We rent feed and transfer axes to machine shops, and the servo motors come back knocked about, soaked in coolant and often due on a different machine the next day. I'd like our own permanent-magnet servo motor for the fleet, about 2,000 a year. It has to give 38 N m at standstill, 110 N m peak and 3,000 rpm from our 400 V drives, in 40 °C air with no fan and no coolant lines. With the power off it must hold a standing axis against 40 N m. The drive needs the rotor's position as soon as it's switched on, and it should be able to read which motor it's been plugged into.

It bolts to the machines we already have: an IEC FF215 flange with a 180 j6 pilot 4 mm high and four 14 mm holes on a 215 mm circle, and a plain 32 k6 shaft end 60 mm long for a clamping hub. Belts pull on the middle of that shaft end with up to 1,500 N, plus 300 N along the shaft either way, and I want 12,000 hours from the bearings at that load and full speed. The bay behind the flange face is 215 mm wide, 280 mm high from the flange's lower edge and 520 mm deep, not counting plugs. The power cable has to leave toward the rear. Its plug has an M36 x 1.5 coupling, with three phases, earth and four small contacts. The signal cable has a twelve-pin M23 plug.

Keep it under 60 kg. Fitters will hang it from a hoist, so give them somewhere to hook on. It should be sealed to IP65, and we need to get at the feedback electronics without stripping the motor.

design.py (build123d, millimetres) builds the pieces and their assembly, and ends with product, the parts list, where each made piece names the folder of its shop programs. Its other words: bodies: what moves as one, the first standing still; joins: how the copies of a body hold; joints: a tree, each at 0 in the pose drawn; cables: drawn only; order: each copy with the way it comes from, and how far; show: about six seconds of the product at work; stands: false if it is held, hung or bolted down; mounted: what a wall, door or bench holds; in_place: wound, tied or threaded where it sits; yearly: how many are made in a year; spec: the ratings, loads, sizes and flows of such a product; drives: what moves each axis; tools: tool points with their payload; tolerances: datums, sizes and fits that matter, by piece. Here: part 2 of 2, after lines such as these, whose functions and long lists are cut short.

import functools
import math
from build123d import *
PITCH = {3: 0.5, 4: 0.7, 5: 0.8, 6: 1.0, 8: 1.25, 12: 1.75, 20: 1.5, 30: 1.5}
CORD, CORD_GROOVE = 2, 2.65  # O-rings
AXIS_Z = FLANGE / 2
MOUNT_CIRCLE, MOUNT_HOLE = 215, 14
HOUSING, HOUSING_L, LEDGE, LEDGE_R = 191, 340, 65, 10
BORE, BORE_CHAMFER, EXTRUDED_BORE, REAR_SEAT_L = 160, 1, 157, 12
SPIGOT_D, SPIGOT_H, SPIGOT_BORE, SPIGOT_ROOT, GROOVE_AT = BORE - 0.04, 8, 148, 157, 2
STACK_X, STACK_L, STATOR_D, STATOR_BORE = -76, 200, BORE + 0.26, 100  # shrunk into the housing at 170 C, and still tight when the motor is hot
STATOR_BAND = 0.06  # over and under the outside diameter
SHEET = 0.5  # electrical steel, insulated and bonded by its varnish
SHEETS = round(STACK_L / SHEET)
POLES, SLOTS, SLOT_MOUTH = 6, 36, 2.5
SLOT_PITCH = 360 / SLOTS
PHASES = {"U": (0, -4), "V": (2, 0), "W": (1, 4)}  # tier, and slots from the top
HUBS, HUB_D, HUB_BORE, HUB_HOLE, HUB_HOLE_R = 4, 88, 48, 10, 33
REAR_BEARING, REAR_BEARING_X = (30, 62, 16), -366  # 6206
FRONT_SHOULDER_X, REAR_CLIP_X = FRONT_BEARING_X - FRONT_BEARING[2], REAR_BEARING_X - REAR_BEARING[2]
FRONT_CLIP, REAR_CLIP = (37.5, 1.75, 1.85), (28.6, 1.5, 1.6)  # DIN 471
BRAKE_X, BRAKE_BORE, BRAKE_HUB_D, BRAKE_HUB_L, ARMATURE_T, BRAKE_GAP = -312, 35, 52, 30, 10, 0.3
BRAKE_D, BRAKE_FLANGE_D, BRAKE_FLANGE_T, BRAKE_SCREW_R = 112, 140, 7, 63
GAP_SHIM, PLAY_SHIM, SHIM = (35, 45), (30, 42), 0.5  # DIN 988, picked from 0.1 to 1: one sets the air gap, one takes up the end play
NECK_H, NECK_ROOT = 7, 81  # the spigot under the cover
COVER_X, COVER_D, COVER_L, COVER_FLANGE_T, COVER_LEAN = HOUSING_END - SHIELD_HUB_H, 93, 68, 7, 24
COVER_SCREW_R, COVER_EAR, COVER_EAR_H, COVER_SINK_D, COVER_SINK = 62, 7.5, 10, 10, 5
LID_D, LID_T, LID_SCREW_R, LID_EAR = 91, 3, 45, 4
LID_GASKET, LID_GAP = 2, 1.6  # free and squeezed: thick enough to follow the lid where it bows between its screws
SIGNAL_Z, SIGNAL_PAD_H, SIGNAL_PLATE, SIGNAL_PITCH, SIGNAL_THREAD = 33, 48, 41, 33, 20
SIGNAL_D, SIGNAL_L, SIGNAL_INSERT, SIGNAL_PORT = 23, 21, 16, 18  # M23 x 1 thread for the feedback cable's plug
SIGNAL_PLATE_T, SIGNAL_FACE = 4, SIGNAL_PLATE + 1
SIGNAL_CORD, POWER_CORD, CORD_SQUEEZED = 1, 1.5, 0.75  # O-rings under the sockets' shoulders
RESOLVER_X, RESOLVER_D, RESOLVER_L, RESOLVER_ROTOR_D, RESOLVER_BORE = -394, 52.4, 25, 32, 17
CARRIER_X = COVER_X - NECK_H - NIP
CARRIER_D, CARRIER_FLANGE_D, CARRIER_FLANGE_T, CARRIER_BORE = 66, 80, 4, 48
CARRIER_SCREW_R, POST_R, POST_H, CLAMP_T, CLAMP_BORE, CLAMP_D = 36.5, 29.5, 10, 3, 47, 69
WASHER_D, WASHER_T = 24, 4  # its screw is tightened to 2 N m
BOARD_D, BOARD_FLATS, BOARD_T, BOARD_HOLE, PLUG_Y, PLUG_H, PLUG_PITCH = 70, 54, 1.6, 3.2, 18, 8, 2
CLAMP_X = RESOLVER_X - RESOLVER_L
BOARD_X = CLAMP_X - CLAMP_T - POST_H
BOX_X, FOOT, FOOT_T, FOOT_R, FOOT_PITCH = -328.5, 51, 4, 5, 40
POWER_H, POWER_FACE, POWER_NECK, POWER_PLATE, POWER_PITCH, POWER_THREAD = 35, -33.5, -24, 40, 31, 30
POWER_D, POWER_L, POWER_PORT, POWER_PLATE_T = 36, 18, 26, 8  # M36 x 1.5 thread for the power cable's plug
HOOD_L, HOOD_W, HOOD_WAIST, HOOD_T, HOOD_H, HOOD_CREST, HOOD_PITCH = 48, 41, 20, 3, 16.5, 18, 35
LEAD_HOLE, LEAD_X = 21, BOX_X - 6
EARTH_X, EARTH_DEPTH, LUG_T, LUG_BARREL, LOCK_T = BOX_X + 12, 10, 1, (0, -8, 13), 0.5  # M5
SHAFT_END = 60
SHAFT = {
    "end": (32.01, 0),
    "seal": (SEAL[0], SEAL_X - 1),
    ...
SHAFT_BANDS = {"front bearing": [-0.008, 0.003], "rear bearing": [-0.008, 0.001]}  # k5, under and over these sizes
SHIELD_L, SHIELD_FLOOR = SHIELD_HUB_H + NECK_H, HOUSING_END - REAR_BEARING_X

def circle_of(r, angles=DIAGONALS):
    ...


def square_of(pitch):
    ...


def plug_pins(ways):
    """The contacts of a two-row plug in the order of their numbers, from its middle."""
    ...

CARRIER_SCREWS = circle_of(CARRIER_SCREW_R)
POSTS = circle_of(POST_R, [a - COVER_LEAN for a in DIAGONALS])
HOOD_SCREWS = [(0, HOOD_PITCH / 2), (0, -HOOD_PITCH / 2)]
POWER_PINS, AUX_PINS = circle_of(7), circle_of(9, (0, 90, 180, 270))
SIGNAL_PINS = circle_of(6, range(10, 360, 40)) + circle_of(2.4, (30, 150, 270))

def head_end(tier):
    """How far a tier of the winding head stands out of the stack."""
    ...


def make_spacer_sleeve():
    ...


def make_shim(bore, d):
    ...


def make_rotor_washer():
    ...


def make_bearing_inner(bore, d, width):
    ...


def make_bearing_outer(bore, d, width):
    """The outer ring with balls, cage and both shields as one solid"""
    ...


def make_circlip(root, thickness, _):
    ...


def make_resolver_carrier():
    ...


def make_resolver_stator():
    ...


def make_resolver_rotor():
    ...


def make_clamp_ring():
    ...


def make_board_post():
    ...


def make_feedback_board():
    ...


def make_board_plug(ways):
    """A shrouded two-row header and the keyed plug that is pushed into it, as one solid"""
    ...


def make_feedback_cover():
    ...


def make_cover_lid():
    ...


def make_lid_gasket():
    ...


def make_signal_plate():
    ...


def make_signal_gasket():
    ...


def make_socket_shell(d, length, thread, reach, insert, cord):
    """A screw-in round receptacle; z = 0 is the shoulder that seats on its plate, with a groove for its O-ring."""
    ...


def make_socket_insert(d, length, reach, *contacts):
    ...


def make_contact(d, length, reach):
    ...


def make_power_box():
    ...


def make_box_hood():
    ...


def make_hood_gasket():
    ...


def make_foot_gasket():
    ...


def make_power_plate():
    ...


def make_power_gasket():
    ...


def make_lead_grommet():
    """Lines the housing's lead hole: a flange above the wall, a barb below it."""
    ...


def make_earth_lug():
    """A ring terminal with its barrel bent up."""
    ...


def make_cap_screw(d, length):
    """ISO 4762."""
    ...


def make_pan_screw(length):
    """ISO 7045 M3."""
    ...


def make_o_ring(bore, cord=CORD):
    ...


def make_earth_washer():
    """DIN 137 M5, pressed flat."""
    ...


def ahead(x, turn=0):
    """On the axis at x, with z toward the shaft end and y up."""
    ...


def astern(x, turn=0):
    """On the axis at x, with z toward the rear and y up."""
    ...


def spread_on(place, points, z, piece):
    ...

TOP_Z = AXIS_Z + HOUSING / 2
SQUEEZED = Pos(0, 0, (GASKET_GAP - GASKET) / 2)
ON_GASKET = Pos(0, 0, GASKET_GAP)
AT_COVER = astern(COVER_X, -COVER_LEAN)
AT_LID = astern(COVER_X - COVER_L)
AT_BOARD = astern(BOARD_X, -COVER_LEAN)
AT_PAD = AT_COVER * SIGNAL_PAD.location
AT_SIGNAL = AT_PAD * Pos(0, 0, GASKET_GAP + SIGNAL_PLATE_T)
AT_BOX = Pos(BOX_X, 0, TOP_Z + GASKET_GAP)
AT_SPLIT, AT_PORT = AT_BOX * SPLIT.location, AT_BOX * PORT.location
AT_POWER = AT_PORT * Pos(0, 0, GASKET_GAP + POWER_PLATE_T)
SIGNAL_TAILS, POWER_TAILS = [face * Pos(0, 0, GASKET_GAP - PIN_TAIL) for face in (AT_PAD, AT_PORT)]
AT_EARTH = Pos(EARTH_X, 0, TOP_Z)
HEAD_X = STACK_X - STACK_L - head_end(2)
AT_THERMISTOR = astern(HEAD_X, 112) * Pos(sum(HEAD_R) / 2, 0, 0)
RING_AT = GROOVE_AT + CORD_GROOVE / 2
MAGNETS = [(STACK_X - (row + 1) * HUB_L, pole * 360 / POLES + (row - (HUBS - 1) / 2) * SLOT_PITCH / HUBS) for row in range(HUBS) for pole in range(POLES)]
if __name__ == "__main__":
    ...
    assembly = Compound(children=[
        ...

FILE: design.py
        astern(BRAKE_X - BRAKE_HUB_L) * make_shim(*PLAY_SHIM),  # Play shim-1
        ahead(REAR_BEARING_X) * make_spacer_sleeve(),  # Spacer sleeve-1
        astern(REAR_BEARING_X) * make_bearing_inner(*REAR_BEARING),  # Rear bearing inner-1
        astern(REAR_BEARING_X) * make_bearing_outer(*REAR_BEARING),  # Rear bearing outer-1
        astern(REAR_CLIP_X) * make_circlip(*REAR_CLIP),  # Rear circlip-1
        astern(CARRIER_X) * make_resolver_carrier(),  # Resolver carrier-1
        *spread_on(astern(CARRIER_X), CARRIER_SCREWS, CARRIER_FLANGE_T, make_cap_screw(3, 10)),  # Carrier screw
        astern(RESOLVER_X) * make_resolver_stator(),  # Resolver stator-1
        astern(RESOLVER_X) * make_resolver_rotor(),  # Resolver rotor-1
        astern(CLAMP_X) * make_rotor_washer(),  # Rotor washer-1
        astern(CLAMP_X - WASHER_T) * make_cap_screw(6, 16),  # Tail screw-1
        astern(CLAMP_X, -COVER_LEAN) * make_clamp_ring(),  # Clamp ring-1
        *spread_on(astern(CLAMP_X), POSTS, CLAMP_T, make_board_post()),  # Board post
        AT_BOARD * make_feedback_board(),  # Feedback board-1
        AT_BOARD * Pos(0, PLUG_Y, BOARD_T) * make_board_plug(10),  # Harness plug-1
        AT_BOARD * Pos(0, -PLUG_Y, BOARD_T) * make_board_plug(6),  # Resolver plug-1
        *spread_on(astern(BOARD_X), POSTS, BOARD_T, make_pan_screw(6)),  # Board screw
        astern(COVER_X - RING_AT) * make_o_ring(NECK_ROOT),  # Cover O-ring-1
        AT_COVER * make_feedback_cover(),  # Feedback cover-1
        *spread_on(astern(COVER_X), circle_of(COVER_SCREW_R), COVER_EAR_H - COVER_SINK, make_cap_screw(5, 16)),  # Cover screw
        AT_LID * Pos(0, 0, (LID_GAP - LID_GASKET) / 2) * make_lid_gasket(),  # Lid gasket-1
        AT_LID * Pos(0, 0, LID_GAP) * make_cover_lid(),  # Cover lid-1
        *spread_on(AT_LID, circle_of(LID_SCREW_R), LID_GAP + LID_T, make_pan_screw(10)),  # Lid screw
        AT_PAD * SQUEEZED * make_signal_gasket(),  # Signal gasket-1
        AT_PAD * ON_GASKET * make_signal_plate(),  # Signal plate-1
        *spread_on(AT_SIGNAL, square_of(SIGNAL_PITCH), 0, make_pan_screw(10)),  # Signal plate screw
        AT_SIGNAL * Pos(0, 0, CORD_SQUEEZED * SIGNAL_CORD / 2) * make_o_ring(SIGNAL_THREAD, SIGNAL_CORD),  # Signal O-ring-1
        AT_SIGNAL * make_socket_shell(SIGNAL_D, SIGNAL_L, SIGNAL_THREAD, SIGNAL_PLATE_T, SIGNAL_INSERT, SIGNAL_CORD),  # Signal socket-1
        AT_SIGNAL * make_socket_insert(SIGNAL_INSERT, SIGNAL_L, SIGNAL_PLATE_T, (1, SIGNAL_PINS)),  # Signal insulator-1
        *spread_on(AT_SIGNAL, SIGNAL_PINS, 0, make_contact(1, SIGNAL_L, SIGNAL_PLATE_T)),  # Signal contact
        Pos(BOX_X, 0, TOP_Z) * SQUEEZED * make_foot_gasket(),  # Foot gasket-1
        AT_BOX * make_power_box(),  # Power box-1
        *spread_on(AT_BOX, square_of(FOOT_PITCH), FOOT_T, make_cap_screw(4, 12)),  # Box screw
        AT_SPLIT * SQUEEZED * make_hood_gasket(),  # Hood gasket-1
        AT_SPLIT * ON_GASKET * make_box_hood(),  # Box hood-1
        *spread_on(AT_SPLIT * ON_GASKET, HOOD_SCREWS, HOOD_T, make_cap_screw(3, 8)),  # Hood screw
        AT_PORT * SQUEEZED * make_power_gasket(),  # Power gasket-1
        AT_PORT * ON_GASKET * make_power_plate(),  # Power plate-1
        *spread_on(AT_POWER, square_of(POWER_PITCH), 0, make_cap_screw(3, 14)),  # Power plate screw
        AT_POWER * Pos(0, 0, CORD_SQUEEZED * POWER_CORD / 2) * make_o_ring(POWER_THREAD, POWER_CORD),  # Power O-ring-1
        AT_POWER * make_socket_shell(POWER_D, POWER_L, POWER_THREAD, POWER_PLATE_T, POWER_PORT, POWER_CORD),  # Power socket-1
        AT_POWER * make_socket_insert(POWER_PORT, POWER_L, POWER_PLATE_T, (3.6, POWER_PINS), (1.6, AUX_PINS)),  # Power insulator-1
        *spread_on(AT_POWER, POWER_PINS, 0, make_contact(3.6, POWER_L, POWER_PLATE_T)),  # Power contact
        *spread_on(AT_POWER, AUX_PINS, 0, make_contact(1.6, POWER_L, POWER_PLATE_T)),  # Auxiliary contact
        Pos(LEAD_X, 0, TOP_Z) * make_lead_grommet(),  # Lead grommet-1
        AT_EARTH * make_earth_lug(),  # Earth lug-1
        AT_EARTH * Pos(0, 0, LUG_T) * make_earth_washer(),  # Earth washer-1
        AT_EARTH * Pos(0, 0, LUG_T + LOCK_T) * make_cap_screw(5, 10),  # Earth screw-1
    ])


# ---------------------------------------------------------------- product

def made(name, material, finish, **more):
    return {name: {"folder": name.lower().replace(" ", "_"), "material": material, "finish": finish, **more}}


def bought(what, material, finish, grams, **more):
    return {"bought": what, "material": material, "finish": finish, "grams": grams, **more}


def thread(male, d, start, end):
    return {"male": male, "d": d, "pitch": PITCH[d], "from": [0, 0, start], "to": [0, 0, end]}


def copies(name, count):
    return [f"{name}-{k + 1}" for k in range(count)]


def way(place, direction=(0, 0, 1)):
    return list((place * Pos(*direction)).position - place.position)


def put(what, direction, travel):
    return {"put": [what] if isinstance(what, str) else what, "from": direction, "travel": travel}


def via(place, point, direction):
    """A cable's point and heading, given in the coordinates of a place."""
    return ["frame", list((place * Pos(*point)).position), way(place, Vector(*direction).normalized())]


def wire(d, colour, *through):
    return {"d": d, "finish": f"{colour} plastic", "through": list(through)}


def to_socket(x, y, pin):
    """Up through the grommet, x and y off its middle, and round to a contact of the power socket."""
    hole = Pos(LEAD_X + x, y, TOP_Z)
    bend = LEAD_X + x - POWER_TAILS.position.X
    return [via(hole, (0, 0, (BORE - HOUSING) / 2 + 2), ABOVE), via(hole, (0, 0, max(POWER_H + pin[1] - bend, 2)), ABOVE), via(POWER_TAILS, (*pin, 0), ABOVE)]


def coil_end(name, side, r, out=0.0, direction=(0, 0, -1)):
    """At the start (side 1) or the finish (side -1) of a phase, on the rear winding head."""
    tier, slots = PHASES[name]
    return via(ahead(STACK_X - STACK_L - head_end(tier) - 0.2 if not out else HEAD_X - out, 90 + (slots + side / 2) * SLOT_PITCH), (r, 0, 0), direction)


def power_wiring():
    brake, hole = ahead(LEAD_X - 6), ahead(LEAD_X)
    return [
        wire(3.6, "black", coil_end("U", 1, 66.5), coil_end("U", 1, 66.5, 3), via(hole, (22, 62.5, 1), (-1, 0.2, 0)), *to_socket(0, 6, POWER_PINS[1])),
        wire(3.6, "black", coil_end("V", 1, 64), *to_socket(5, -1, POWER_PINS[2])),
        wire(3.6, "black", coil_end("W", 1, 64), coil_end("W", 1, 64, 3), via(hole, (-27, 59, 1), (1, 0.4, 0)), *to_socket(0, -6, POWER_PINS[3])),
        wire(3.6, "black", coil_end("U", -1, 62), coil_end("U", -1, 62, 0.2), via(ahead(HEAD_X - 16, 65), (62, 0, 0), (0, 1, 0)), coil_end("V", -1, 62, direction=ABOVE)),
        wire(3.6, "black", coil_end("W", -1, 65), coil_end("W", -1, 65, 0.2), via(ahead(HEAD_X - 16, 105), (73, 0, 0), (0, -1, 0)), coil_end("V", -1, 73, direction=ABOVE)),
        wire(3.6, "green", via(AT_EARTH, LUG_BARREL, ABOVE), via(AT_BOX, (-12, -6, POWER_H + 4), (-1, 0, 0.15)), via(POWER_TAILS, (*POWER_PINS[0], 0), ABOVE)),
        wire(1.5, "red", via(brake, (0, BRAKE_D / 2, 0), (0, 1, 0)), *to_socket(-1, 0, AUX_PINS[3])),
        wire(1.5, "blue", via(brake, (3, BRAKE_D / 2, 0), (0, 1, 0)), *to_socket(-4, 6, AUX_PINS[2])),
        wire(1.2, "white", via(AT_THERMISTOR, (0, 3, 3), ABOVE), via(hole, (15, 66, 7), (-1, 0.3, -0.3)), *to_socket(5, 5, AUX_PINS[1])),
        wire(1.2, "white", via(AT_THERMISTOR, (0, -3, 3), ABOVE), via(hole, (12, 67, 10), (-1, 0.3, -0.3)), *to_socket(7, 2, AUX_PINS[0])),
    ]


def feedback_wiring():
    top, edge, wires = BOARD_T + PLUG_H, BOARD_FLATS / 2 + 3, []

    def into_plug(x, side, pin):
        """From beside the board's edge, over and down into a contact of the plug."""
        end = Vector(pin[0], side * PLUG_Y + pin[1], top)
        across = end - Vector(x, side * edge, top)
        return [via(AT_BOARD, end - across, ABOVE), via(AT_BOARD, end - across / 2 + Vector(0, 0, 6), across), via(AT_BOARD, end, BELOW)]

    for k, pin in enumerate(sorted(SIGNAL_PINS[:10])):
        x = (k - 4.5) * PLUG_PITCH
        wires.append(wire(1, "grey", via(SIGNAL_TAILS, (*pin, 0), (0, 0, -1)), via(AT_BOARD, (0.8 * x, edge + 5, -2), (0, -0.5, 1)), *into_plug(x, 1, plug_pins(10)[k])))
    for k in range(6):
        x = (k - 2.5) * PLUG_PITCH
        wires.append(wire(1, "yellow", via(AT_BOARD, (x, -21, -POST_H - CLAMP_T), ABOVE), via(AT_BOARD, (x, 1 - edge, 0), (0, -0.3, 1)), *into_plug(x, -1, plug_pins(6)[k])))
    return wires


FRONT, REAR, ABOVE, BELOW = [1, 0, 0], [-1, 0, 0], [0, 0, 1], [0, 0, -1]
BLACK = "#34363d paint"
BRAKE = "permanent-magnet holding brake 48 N m, 24 V 26 W"
RESOLVER = "frameless resolver size 21, 7 V 10 kHz, with leads"
POWER_SOCKET = "power connector, receptacle 3 + PE + 4 pins, 630 V 50 A, M30x1.5 screw-in"
SIGNAL_SOCKET = "signal connector, M23 receptacle 12 pins, M20x1.5 screw-in"
BEARING_A, BEARING_B = "ball bearing 6208-2Z/C3, 40 x 80 x 18, greased for 150 C", "ball bearing 6206-2Z/C3, 30 x 62 x 16, greased for 150 C"
LAMINATIONS, WINDINGS = copies("Stator lamination", SHEETS), [f"Stator winding {name}-1" for name in PHASES]
ROTOR_HUBS, ROTOR_MAGNETS, DISCS = copies("Rotor hub", HUBS), copies("Rotor magnet", len(MAGNETS)), copies("Balancing disc", 2)
# Threads that are locked: those inside the motor, and those that squeeze rubber.
LOCKED = [("Retainer screw", 4, "Drive flange-1"), ("Brake screw", 4, "Rear shield-1"), ("Carrier screw", 4, "Rear shield-1"), ("Tail screw", 1, "Shaft-1"),
          ("Board post", 4, "Resolver carrier-1"), ("Signal socket", 1, "Signal plate-1"), ("Power socket", 1, "Power plate-1"), ("Lid screw", 4, "Feedback cover-1"),
          ("Signal plate screw", 4, "Feedback cover-1"), ("Box screw", 4, "Housing-1"), ("Hood screw", 2, "Power box-1"), ("Power plate screw", 4, "Power box-1")]

product = {
    "name": "Permanent-magnet servo motor, size 112",
    "yearly": 2000,
    "pieces": {
        **made("Housing", "aluminium 6063-T6", BLACK),
        **made("Drive flange", "aluminium A356", BLACK),
        **made("Rear shield", "aluminium A356", BLACK),
        **made("Stator lamination", "electrical steel M400-50A", "steel"),
        **made("Shaft", "steel C45", "steel"),
        **made("Rotor hub", "mild steel S235", "steel"),
        **made("Balancing disc", "stainless steel 303", "stainless steel"),
        **made("Bearing retainer", "structural steel S355", "zinc steel"),
        **made("Spacer sleeve", "free-cutting steel 11SMnPb30", "steel"),
        **made("Resolver carrier", "aluminium 6061-T6", "aluminium"),
        **made("Rotor washer", "stainless steel 304", "stainless steel"),
        **made("Clamp ring", "stainless steel 304", "stainless steel"),
        **made("Feedback board", "FR4", "green plastic"),
        **made("Feedback cover", "aluminium A356", BLACK),
        **made("Cover lid", "aluminium 5052-H32", BLACK),
        **made("Signal plate", "aluminium 6061-T6", BLACK),
        **made("Power box", "aluminium A380", BLACK),
        **made("Box hood", "aluminium A380", BLACK),
        **made("Power plate", "aluminium 6061-T6", BLACK),
        **made("Lead grommet", "rubber FKM", "black rubber"),
        **{name: piece for kind in ("Lid", "Signal", "Foot", "Hood", "Power") for name, piece in made(f"{kind} gasket", "rubber FKM", "black rubber").items()},
        **{f"Stator winding {name}": bought("enamelled copper wire, class F, wound in slot liners: one motor phase, 27 A", "copper", "copper", 1500 + 100 * tier) for name, (tier, _) in PHASES.items()},
        "Thermistor": bought("NTC thermistor, winding temperature sensor with leads", "glass", "white plastic", 1),
        "Rotor magnet": bought("NdFeB arc magnet N35UH, R44 x 4.5 x 49.5, 50 degrees", "NdFeB", "nickel", 67),
        "Bandage": bought("resin-impregnated glass-fibre banding tape", "glass fibre", "#c9b27c plastic", 55),
        "Hub key": bought("parallel key DIN 6885 A 14x9x180", "steel C45", "steel", 174),
        "Brake key": bought("parallel key DIN 6885 A 10x8x22", "steel C45", "steel", 12),
        "Front bearing inner": bought(BEARING_A, "bearing steel 100Cr6", "steel", 120),
        "Front bearing outer": bought(BEARING_A, "bearing steel 100Cr6", "steel", 250),
        "Rear bearing inner": bought(BEARING_B, "bearing steel 100Cr6", "steel", 65),
        "Rear bearing outer": bought(BEARING_B, "bearing steel 100Cr6", "steel", 135),
        "Front circlip": bought("circlip DIN 471 40x1.75", "spring steel", "blackened steel", 6, flexible=True),
        "Hub circlip": bought("circlip DIN 471 48x1.75", "spring steel", "blackened steel", 8, flexible=True),
        "Rear circlip": bought("circlip DIN 471 30x1.5", "spring steel", "blackened steel", 3.5, flexible=True),
        "Gap shim": bought("shim ring DIN 988 35x45x0.5", "steel", "steel", 2.5),
        "Play shim": bought("shim ring DIN 988 30x42x0.5", "steel", "steel", 2.7),
        "Wave spring": bought("wave spring washer for an 80 mm bearing, free height 5.5, 400 N at 3", "spring steel", "blackened steel", 7, flexible=True),
        "Shaft seal": bought("radial shaft seal DIN 3760 A 36x62x7", "rubber FKM", "black rubber", 20),
        "Brake field": bought(BRAKE, "steel", "zinc steel", 2200),
        "Brake armature": bought(BRAKE, "steel", "steel", 780),
        "Resolver stator": bought(RESOLVER, "steel", "stainless steel", 170),
        "Resolver rotor": bought(RESOLVER, "steel", "steel", 80),
        "Board post": bought("hexagon standoff M3x10, male-female", "brass C360", "brass", 2, threads=[thread(True, 3, 0, -8), thread(False, 3, POST_H, POST_H - 6)]),
        "Harness plug": bought("Minitek 2 mm connector, 2 x 5 ways, 125 C, header and keyed plug", "PBT-GF30 V0", "white plastic", 1),
        "Resolver plug": bought("Minitek 2 mm connector, 2 x 3 ways, 125 C, header and keyed plug", "PBT-GF30 V0", "white plastic", 0.6),
        "Signal socket": bought(SIGNAL_SOCKET, "brass C360", "nickel", 28, threads=[thread(True, SIGNAL_THREAD, 0, -SIGNAL_PLATE_T)]),
        "Signal insulator": bought(SIGNAL_SOCKET, "PBT-GF30 V0", "white plastic", 4),
        "Signal contact": bought(SIGNAL_SOCKET, "brass C360", "gold", 0.2),
        "Power socket": bought(POWER_SOCKET, "brass C360", "nickel", 66, threads=[thread(True, POWER_THREAD, 0, -POWER_PLATE_T)]),
        "Power insulator": bought(POWER_SOCKET, "PBT-GF30 V0", "black plastic", 12),
        "Power contact": bought(POWER_SOCKET, "brass C360", "gold", 2),
        "Auxiliary contact": bought(POWER_SOCKET, "brass C360", "gold", 0.4),
        "Earth lug": bought("ring terminal M5 for 4 to 6 mm2, angled", "copper", "tin", 2),
        "Spigot O-ring": {"bought": f"ORING {SPIGOT_ROOT}x{CORD}", "material": "rubber FKM"},
        "Cover O-ring": {"bought": f"ORING {NECK_ROOT}x{CORD}", "material": "rubber FKM"},
        "Signal O-ring": {"bought": f"ORING {SIGNAL_THREAD}x{SIGNAL_CORD}", "material": "rubber FKM"},
        "Power O-ring": {"bought": f"ORING {POWER_THREAD}x{POWER_CORD}", "material": "rubber FKM"},
        "Stator dowel": {"bought": "ISO2338 8x16"},
        **{f"{name} screw": {"bought": size, "finish": "blackened steel"} for name, size in {
            "Flange": "ISO4762 M8x25", "Shield": "ISO4762 M8x30", "Retainer": "ISO4762 M5x12", "Brake": "ISO4762 M6x16", "Carrier": "ISO4762 M3x10",
            "Tail": "ISO4762 M6x16", "Cover": "ISO4762 M5x16", "Lid": "ISO7045 M3x10", "Signal plate": "ISO7045 M3x10", "Box": "ISO4762 M4x12",
            "Hood": "ISO4762 M3x8", "Power plate": "ISO4762 M3x14"}.items()},
        "Board screw": {"bought": "ISO7045 M3x6"},
        "Earth screw": {"bought": "ISO4762 M5x10"},
        "Earth washer": {"bought": "DIN137 M5"},
    },
    "bodies": {
        "frame": ["Housing-1"],
        "rotor": ["Shaft-1", "Hub key-1", "Brake key-1", *ROTOR_HUBS, *DISCS, *ROTOR_MAGNETS, "Bandage-1", "Front bearing inner-1", "Front circlip-1", "Brake armature-1",
                  "Hub circlip-1", "Gap shim-1", "Play shim-1", "Spacer sleeve-1", "Rear bearing inner-1", "Rear circlip-1", "Resolver rotor-1", "Rotor washer-1", "Tail screw-1"],
    },
    "joins": [
        *[[sheet, "Housing-1", "press"] for sheet in LAMINATIONS],  # bonded to each other, and shrunk in as one stack
        *[[dowel, "Housing-1", "press"] for dowel in copies("Stator dowel", 2)],
        *[[winding, LAMINATIONS[0], "glue"] for winding in WINDINGS],  # the impregnating resin bonds them to every lamination
        ["Thermistor-1", "Stator winding V-1", "glue"],
        *[[piece, "Shaft-1", "press"] for piece in (*ROTOR_HUBS, *DISCS, "Front bearing inner-1", "Rear bearing inner-1")],  # hubs and discs go on warm
        *[[piece, ROTOR_HUBS[k // POLES], "glue"] for k, piece in enumerate(ROTOR_MAGNETS)],
        ["Bandage-1", ROTOR_MAGNETS[0], "glue"],  # its resin bonds it to every magnet
        ["Shaft seal-1", "Drive flange-1", "press"],
        *[[plug, "Feedback board-1", "solder"] for plug in ("Harness plug-1", "Resolver plug-1")],  # the headers only; the plugs pull out
        # Thread locker of medium strength, which hand tools undo
        *[[piece, into, "glue"] for name, count, into in LOCKED for piece in copies(name, count)],
        *[[screw, post, "glue"] for screw, post in zip(copies("Board screw", 4), copies("Board post", 4))],
    ],
    "joints": [{"name": "shaft", "type": "hinge", "on": "frame", "moves": "rotor", "at": [0, 0, AXIS_Z], "axis": FRONT}],
    # 42 turns a phase in 0.7 T give 1.4 N m/A, and under 300 V at 3000 rpm (18000 degrees a second).
    # 38 N m costs 210 W in the copper; the housing sheds 7 W/K.
    "drives": [{"joint": "shaft", "by": ["Stator winding V-1", "Rotor magnet-1"], "rated": 38, "peak": 110, "speed": 18000, "brake": True}],
    "tools": [{"on": "Shaft-1", "at": [SHAFT_END / 2, 0, AXIS_Z], "payload_kg": 150}],  # no payload, but the 1500 N of radial load that the shaft end bears
    # Every rail comes from the drive in its cabinet, which has the fuses, limits the current and trips on the thermistor;
    # its stop circuit cuts the phases and drops the brake.
    #   Phases U, V, W: switched from a 540 V link, 27 A, 80 A peak at 1.4 N m/A; three black 4 mm2 FEP leads from the power socket; two links close the star.
    #   Protective earth: green 4 mm2 lead from the power socket to its own screw in the housing.
    #     The socket's shell is bonded to its earth contact; box, hood, plates and covers are earthed by their screws, on seats masked from paint.
    #   Brake: 24 V, 1.1 A from the drive's brake output; red and blue leads from the power socket.
    #   Thermistor: 5 V, 2 mA from the drive's temperature input; two white leads from the power socket.
    #   Feedback board: 8 V, 20 mA, regulated to 5 V for the data memory; ten grey leads from the signal socket to J1.
    #   Resolver: 7 V, 10 kHz, 50 mA excitation, sine and cosine back; six yellow leads to J2, and through the board to J1.
    # The cord that laces the leads to the winding head, and the crimp that joins the star's links, are left out
    "cables": power_wiring() + feedback_wiring(),
    "order": [
        {"put": ["Housing-1"]},
        {"group": "stator", "steps": [
            {"put": LAMINATIONS[:1]},
            *[put(sheet, REAR, 10) for sheet in LAMINATIONS[1:]],
            *[{"put": [f"Stator winding {name}-1"], "in_place": "wound"} for name in sorted(PHASES, key=PHASES.get)],
            put("Thermistor-1", REAR, 10)]},
        put("@stator", FRONT, 310),
        put(copies("Stator dowel", 2), BELOW, 25),
        put("Lead grommet-1", ABOVE, 25),
        {"group": "drive end", "steps": [
            {"put": ["Drive flange-1"]},
            put("Wave spring-1", REAR, 30),
            put(["Front bearing inner-1", "Front bearing outer-1"], REAR, 30),
            put("Bearing retainer-1", REAR, 20),
            put(copies("Retainer screw", 4), REAR, 20),
            put("Spigot O-ring-1", REAR, 30)]},
        {"group": "rotor", "steps": [
            {"put": ["Shaft-1"]},
            put(DISCS[0], REAR, 360),
            put(["Hub key-1"], ABOVE, 40),
            *[put(piece, REAR, 360) for piece in (*ROTOR_HUBS, DISCS[1])],
            put("Hub circlip-1", REAR, 150),
            *[put(piece, way(ahead(*place), FRONT), 20) for piece, place in zip(ROTOR_MAGNETS, MAGNETS)],
            {"put": ["Bandage-1"], "in_place": "wound"},
            put("Gap shim-1", REAR, 120),
            put("Brake key-1", ABOVE, 50),
            put("@drive end", FRONT, 110),
            put("Front circlip-1", FRONT, 80),
            put("Shaft seal-1", FRONT, 80)]},
        put("@rotor", FRONT, 410),
        put(copies("Flange screw", 4), FRONT, 45),
        {"group": "rear end", "steps": [
            {"put": ["Rear shield-1"]},
            put(["Brake field-1", "Brake armature-1"], FRONT, 30),
            put(copies("Brake screw", 4), FRONT, 60),
            put("Spigot O-ring-2", FRONT, 60),
            put("Cover O-ring-1", REAR, 20)]},
        put("@rear end", REAR, 115),
        put(copies("Shield screw", 4), REAR, 45),
        put("Play shim-1", REAR, 85),
        put("Spacer sleeve-1", REAR, 85),
        put(["Rear bearing inner-1", "Rear bearing outer-1"], REAR, 60),
        put("Rear circlip-1", REAR, 45),
        put("Resolver carrier-1", REAR, 45),
        put(copies("Carrier screw", 4), REAR, 45),
        put(["Resolver stator-1", "Resolver rotor-1"], REAR, 35),
        put("Rotor washer-1", REAR, 10),
        put("Tail screw-1", REAR, 25),
        put("Clamp ring-1", REAR, 20),
        put(copies("Board post", 4), REAR, 20),

        {"group": "board", "steps": [{"put": ["Feedback board-1"]}, put(["Harness plug-1", "Resolver plug-1"], REAR, 10)]},
        put("@board", REAR, 20),
        put(copies("Board screw", 4), REAR, 20),
        put("Feedback cover-1", REAR, 70),
        put(copies("Cover screw", 4), REAR, 85),
        put("Signal gasket-1", way(AT_PAD), 20),
        {"group": "signal outlet", "steps": [
            {"put": ["Signal plate-1"]},
            put("Signal O-ring-1", way(AT_PAD), 10),
            put(["Signal socket-1", "Signal insulator-1", *copies("Signal contact", len(SIGNAL_PINS))], way(AT_PAD), 25)]},
        put("@signal outlet", way(AT_PAD), 20),
        put(copies("Signal plate screw", 4), way(AT_PAD), 20),
        put("Lid gasket-1", REAR, 10),
        put("Cover lid-1", REAR, 10),
        put(copies("Lid screw", 4), REAR, 20),
        put("Earth lug-1", ABOVE, 20),
        put("Earth washer-1", ABOVE, 20),
        put("Earth screw-1", ABOVE, 25),
        put("Foot gasket-1", ABOVE, 20),
        put("Power box-1", ABOVE, 25),
        put(copies("Box screw", 4), ABOVE, 70),
        put("Power gasket-1", REAR, 20),
        {"group": "power outlet", "steps": [
            {"put": ["Power plate-1"]},
            put("Power O-ring-1", REAR, 10),
            put(["Power socket-1", "Power insulator-1", *copies("Power contact", 4), *copies("Auxiliary contact", 4)], REAR, 25)]},
        put("@power outlet", REAR, 20),
        put(copies("Power plate screw", 4), REAR, 20),
        put("Hood gasket-1", way(AT_SPLIT), 20),
        put("Box hood-1", way(AT_SPLIT), 20),
        put(copies("Hood screw", 2), way(AT_SPLIT), 30),
    ],
    "show": [{"move": {"shaft": 90}, "seconds": 0.6}, {"move": {"shaft": 180}, "seconds": 0.6}, {"move": {"shaft": -180}, "seconds": 1},
             {"move": {"shaft": 1080}, "seconds": 2.3, "steady": True}, {"move": {"shaft": 0}, "seconds": 1.5}],
    "spec": {
        "grams": 51000,
        "volts": 400, "ip": 65,  # 400 V is the winding's supply; brake and feedback have rails of their own
        "mates": [["Drive flange-1", f"PCD {MOUNT_CIRCLE}"], ["Shaft-1", "M12"]],
        "loads": [{"joint": "shaft", "newton_metres": 110}, {"on": "Shaft-1", "newtons": 1500, "way": [0, 0, -1], "at": [SHAFT_END / 2, 0, AXIS_Z]}],
    },
    "tolerances": {
        "Stator lamination": {"features": [{"at": [0, STATOR_D / 2, SHEET / 2], "size": [-STATOR_BAND, STATOR_BAND]}]},
        "Rear shield": {"features": [{"at": [0, REAR_BEARING[1] / 2, SHIELD_FLOOR + REAR_BEARING[2] / 2], "size": "H7"}]},
        "Shaft": {"features": [{"at": [0, SHAFT[step][0] / 2, SHAFT[step][1] + 10], "size": band} for step, band in SHAFT_BANDS.items()]},
    },
    "stands": False, "mounted": ["Drive flange-1"],  # in use it is bolted to its machine by the flange
}
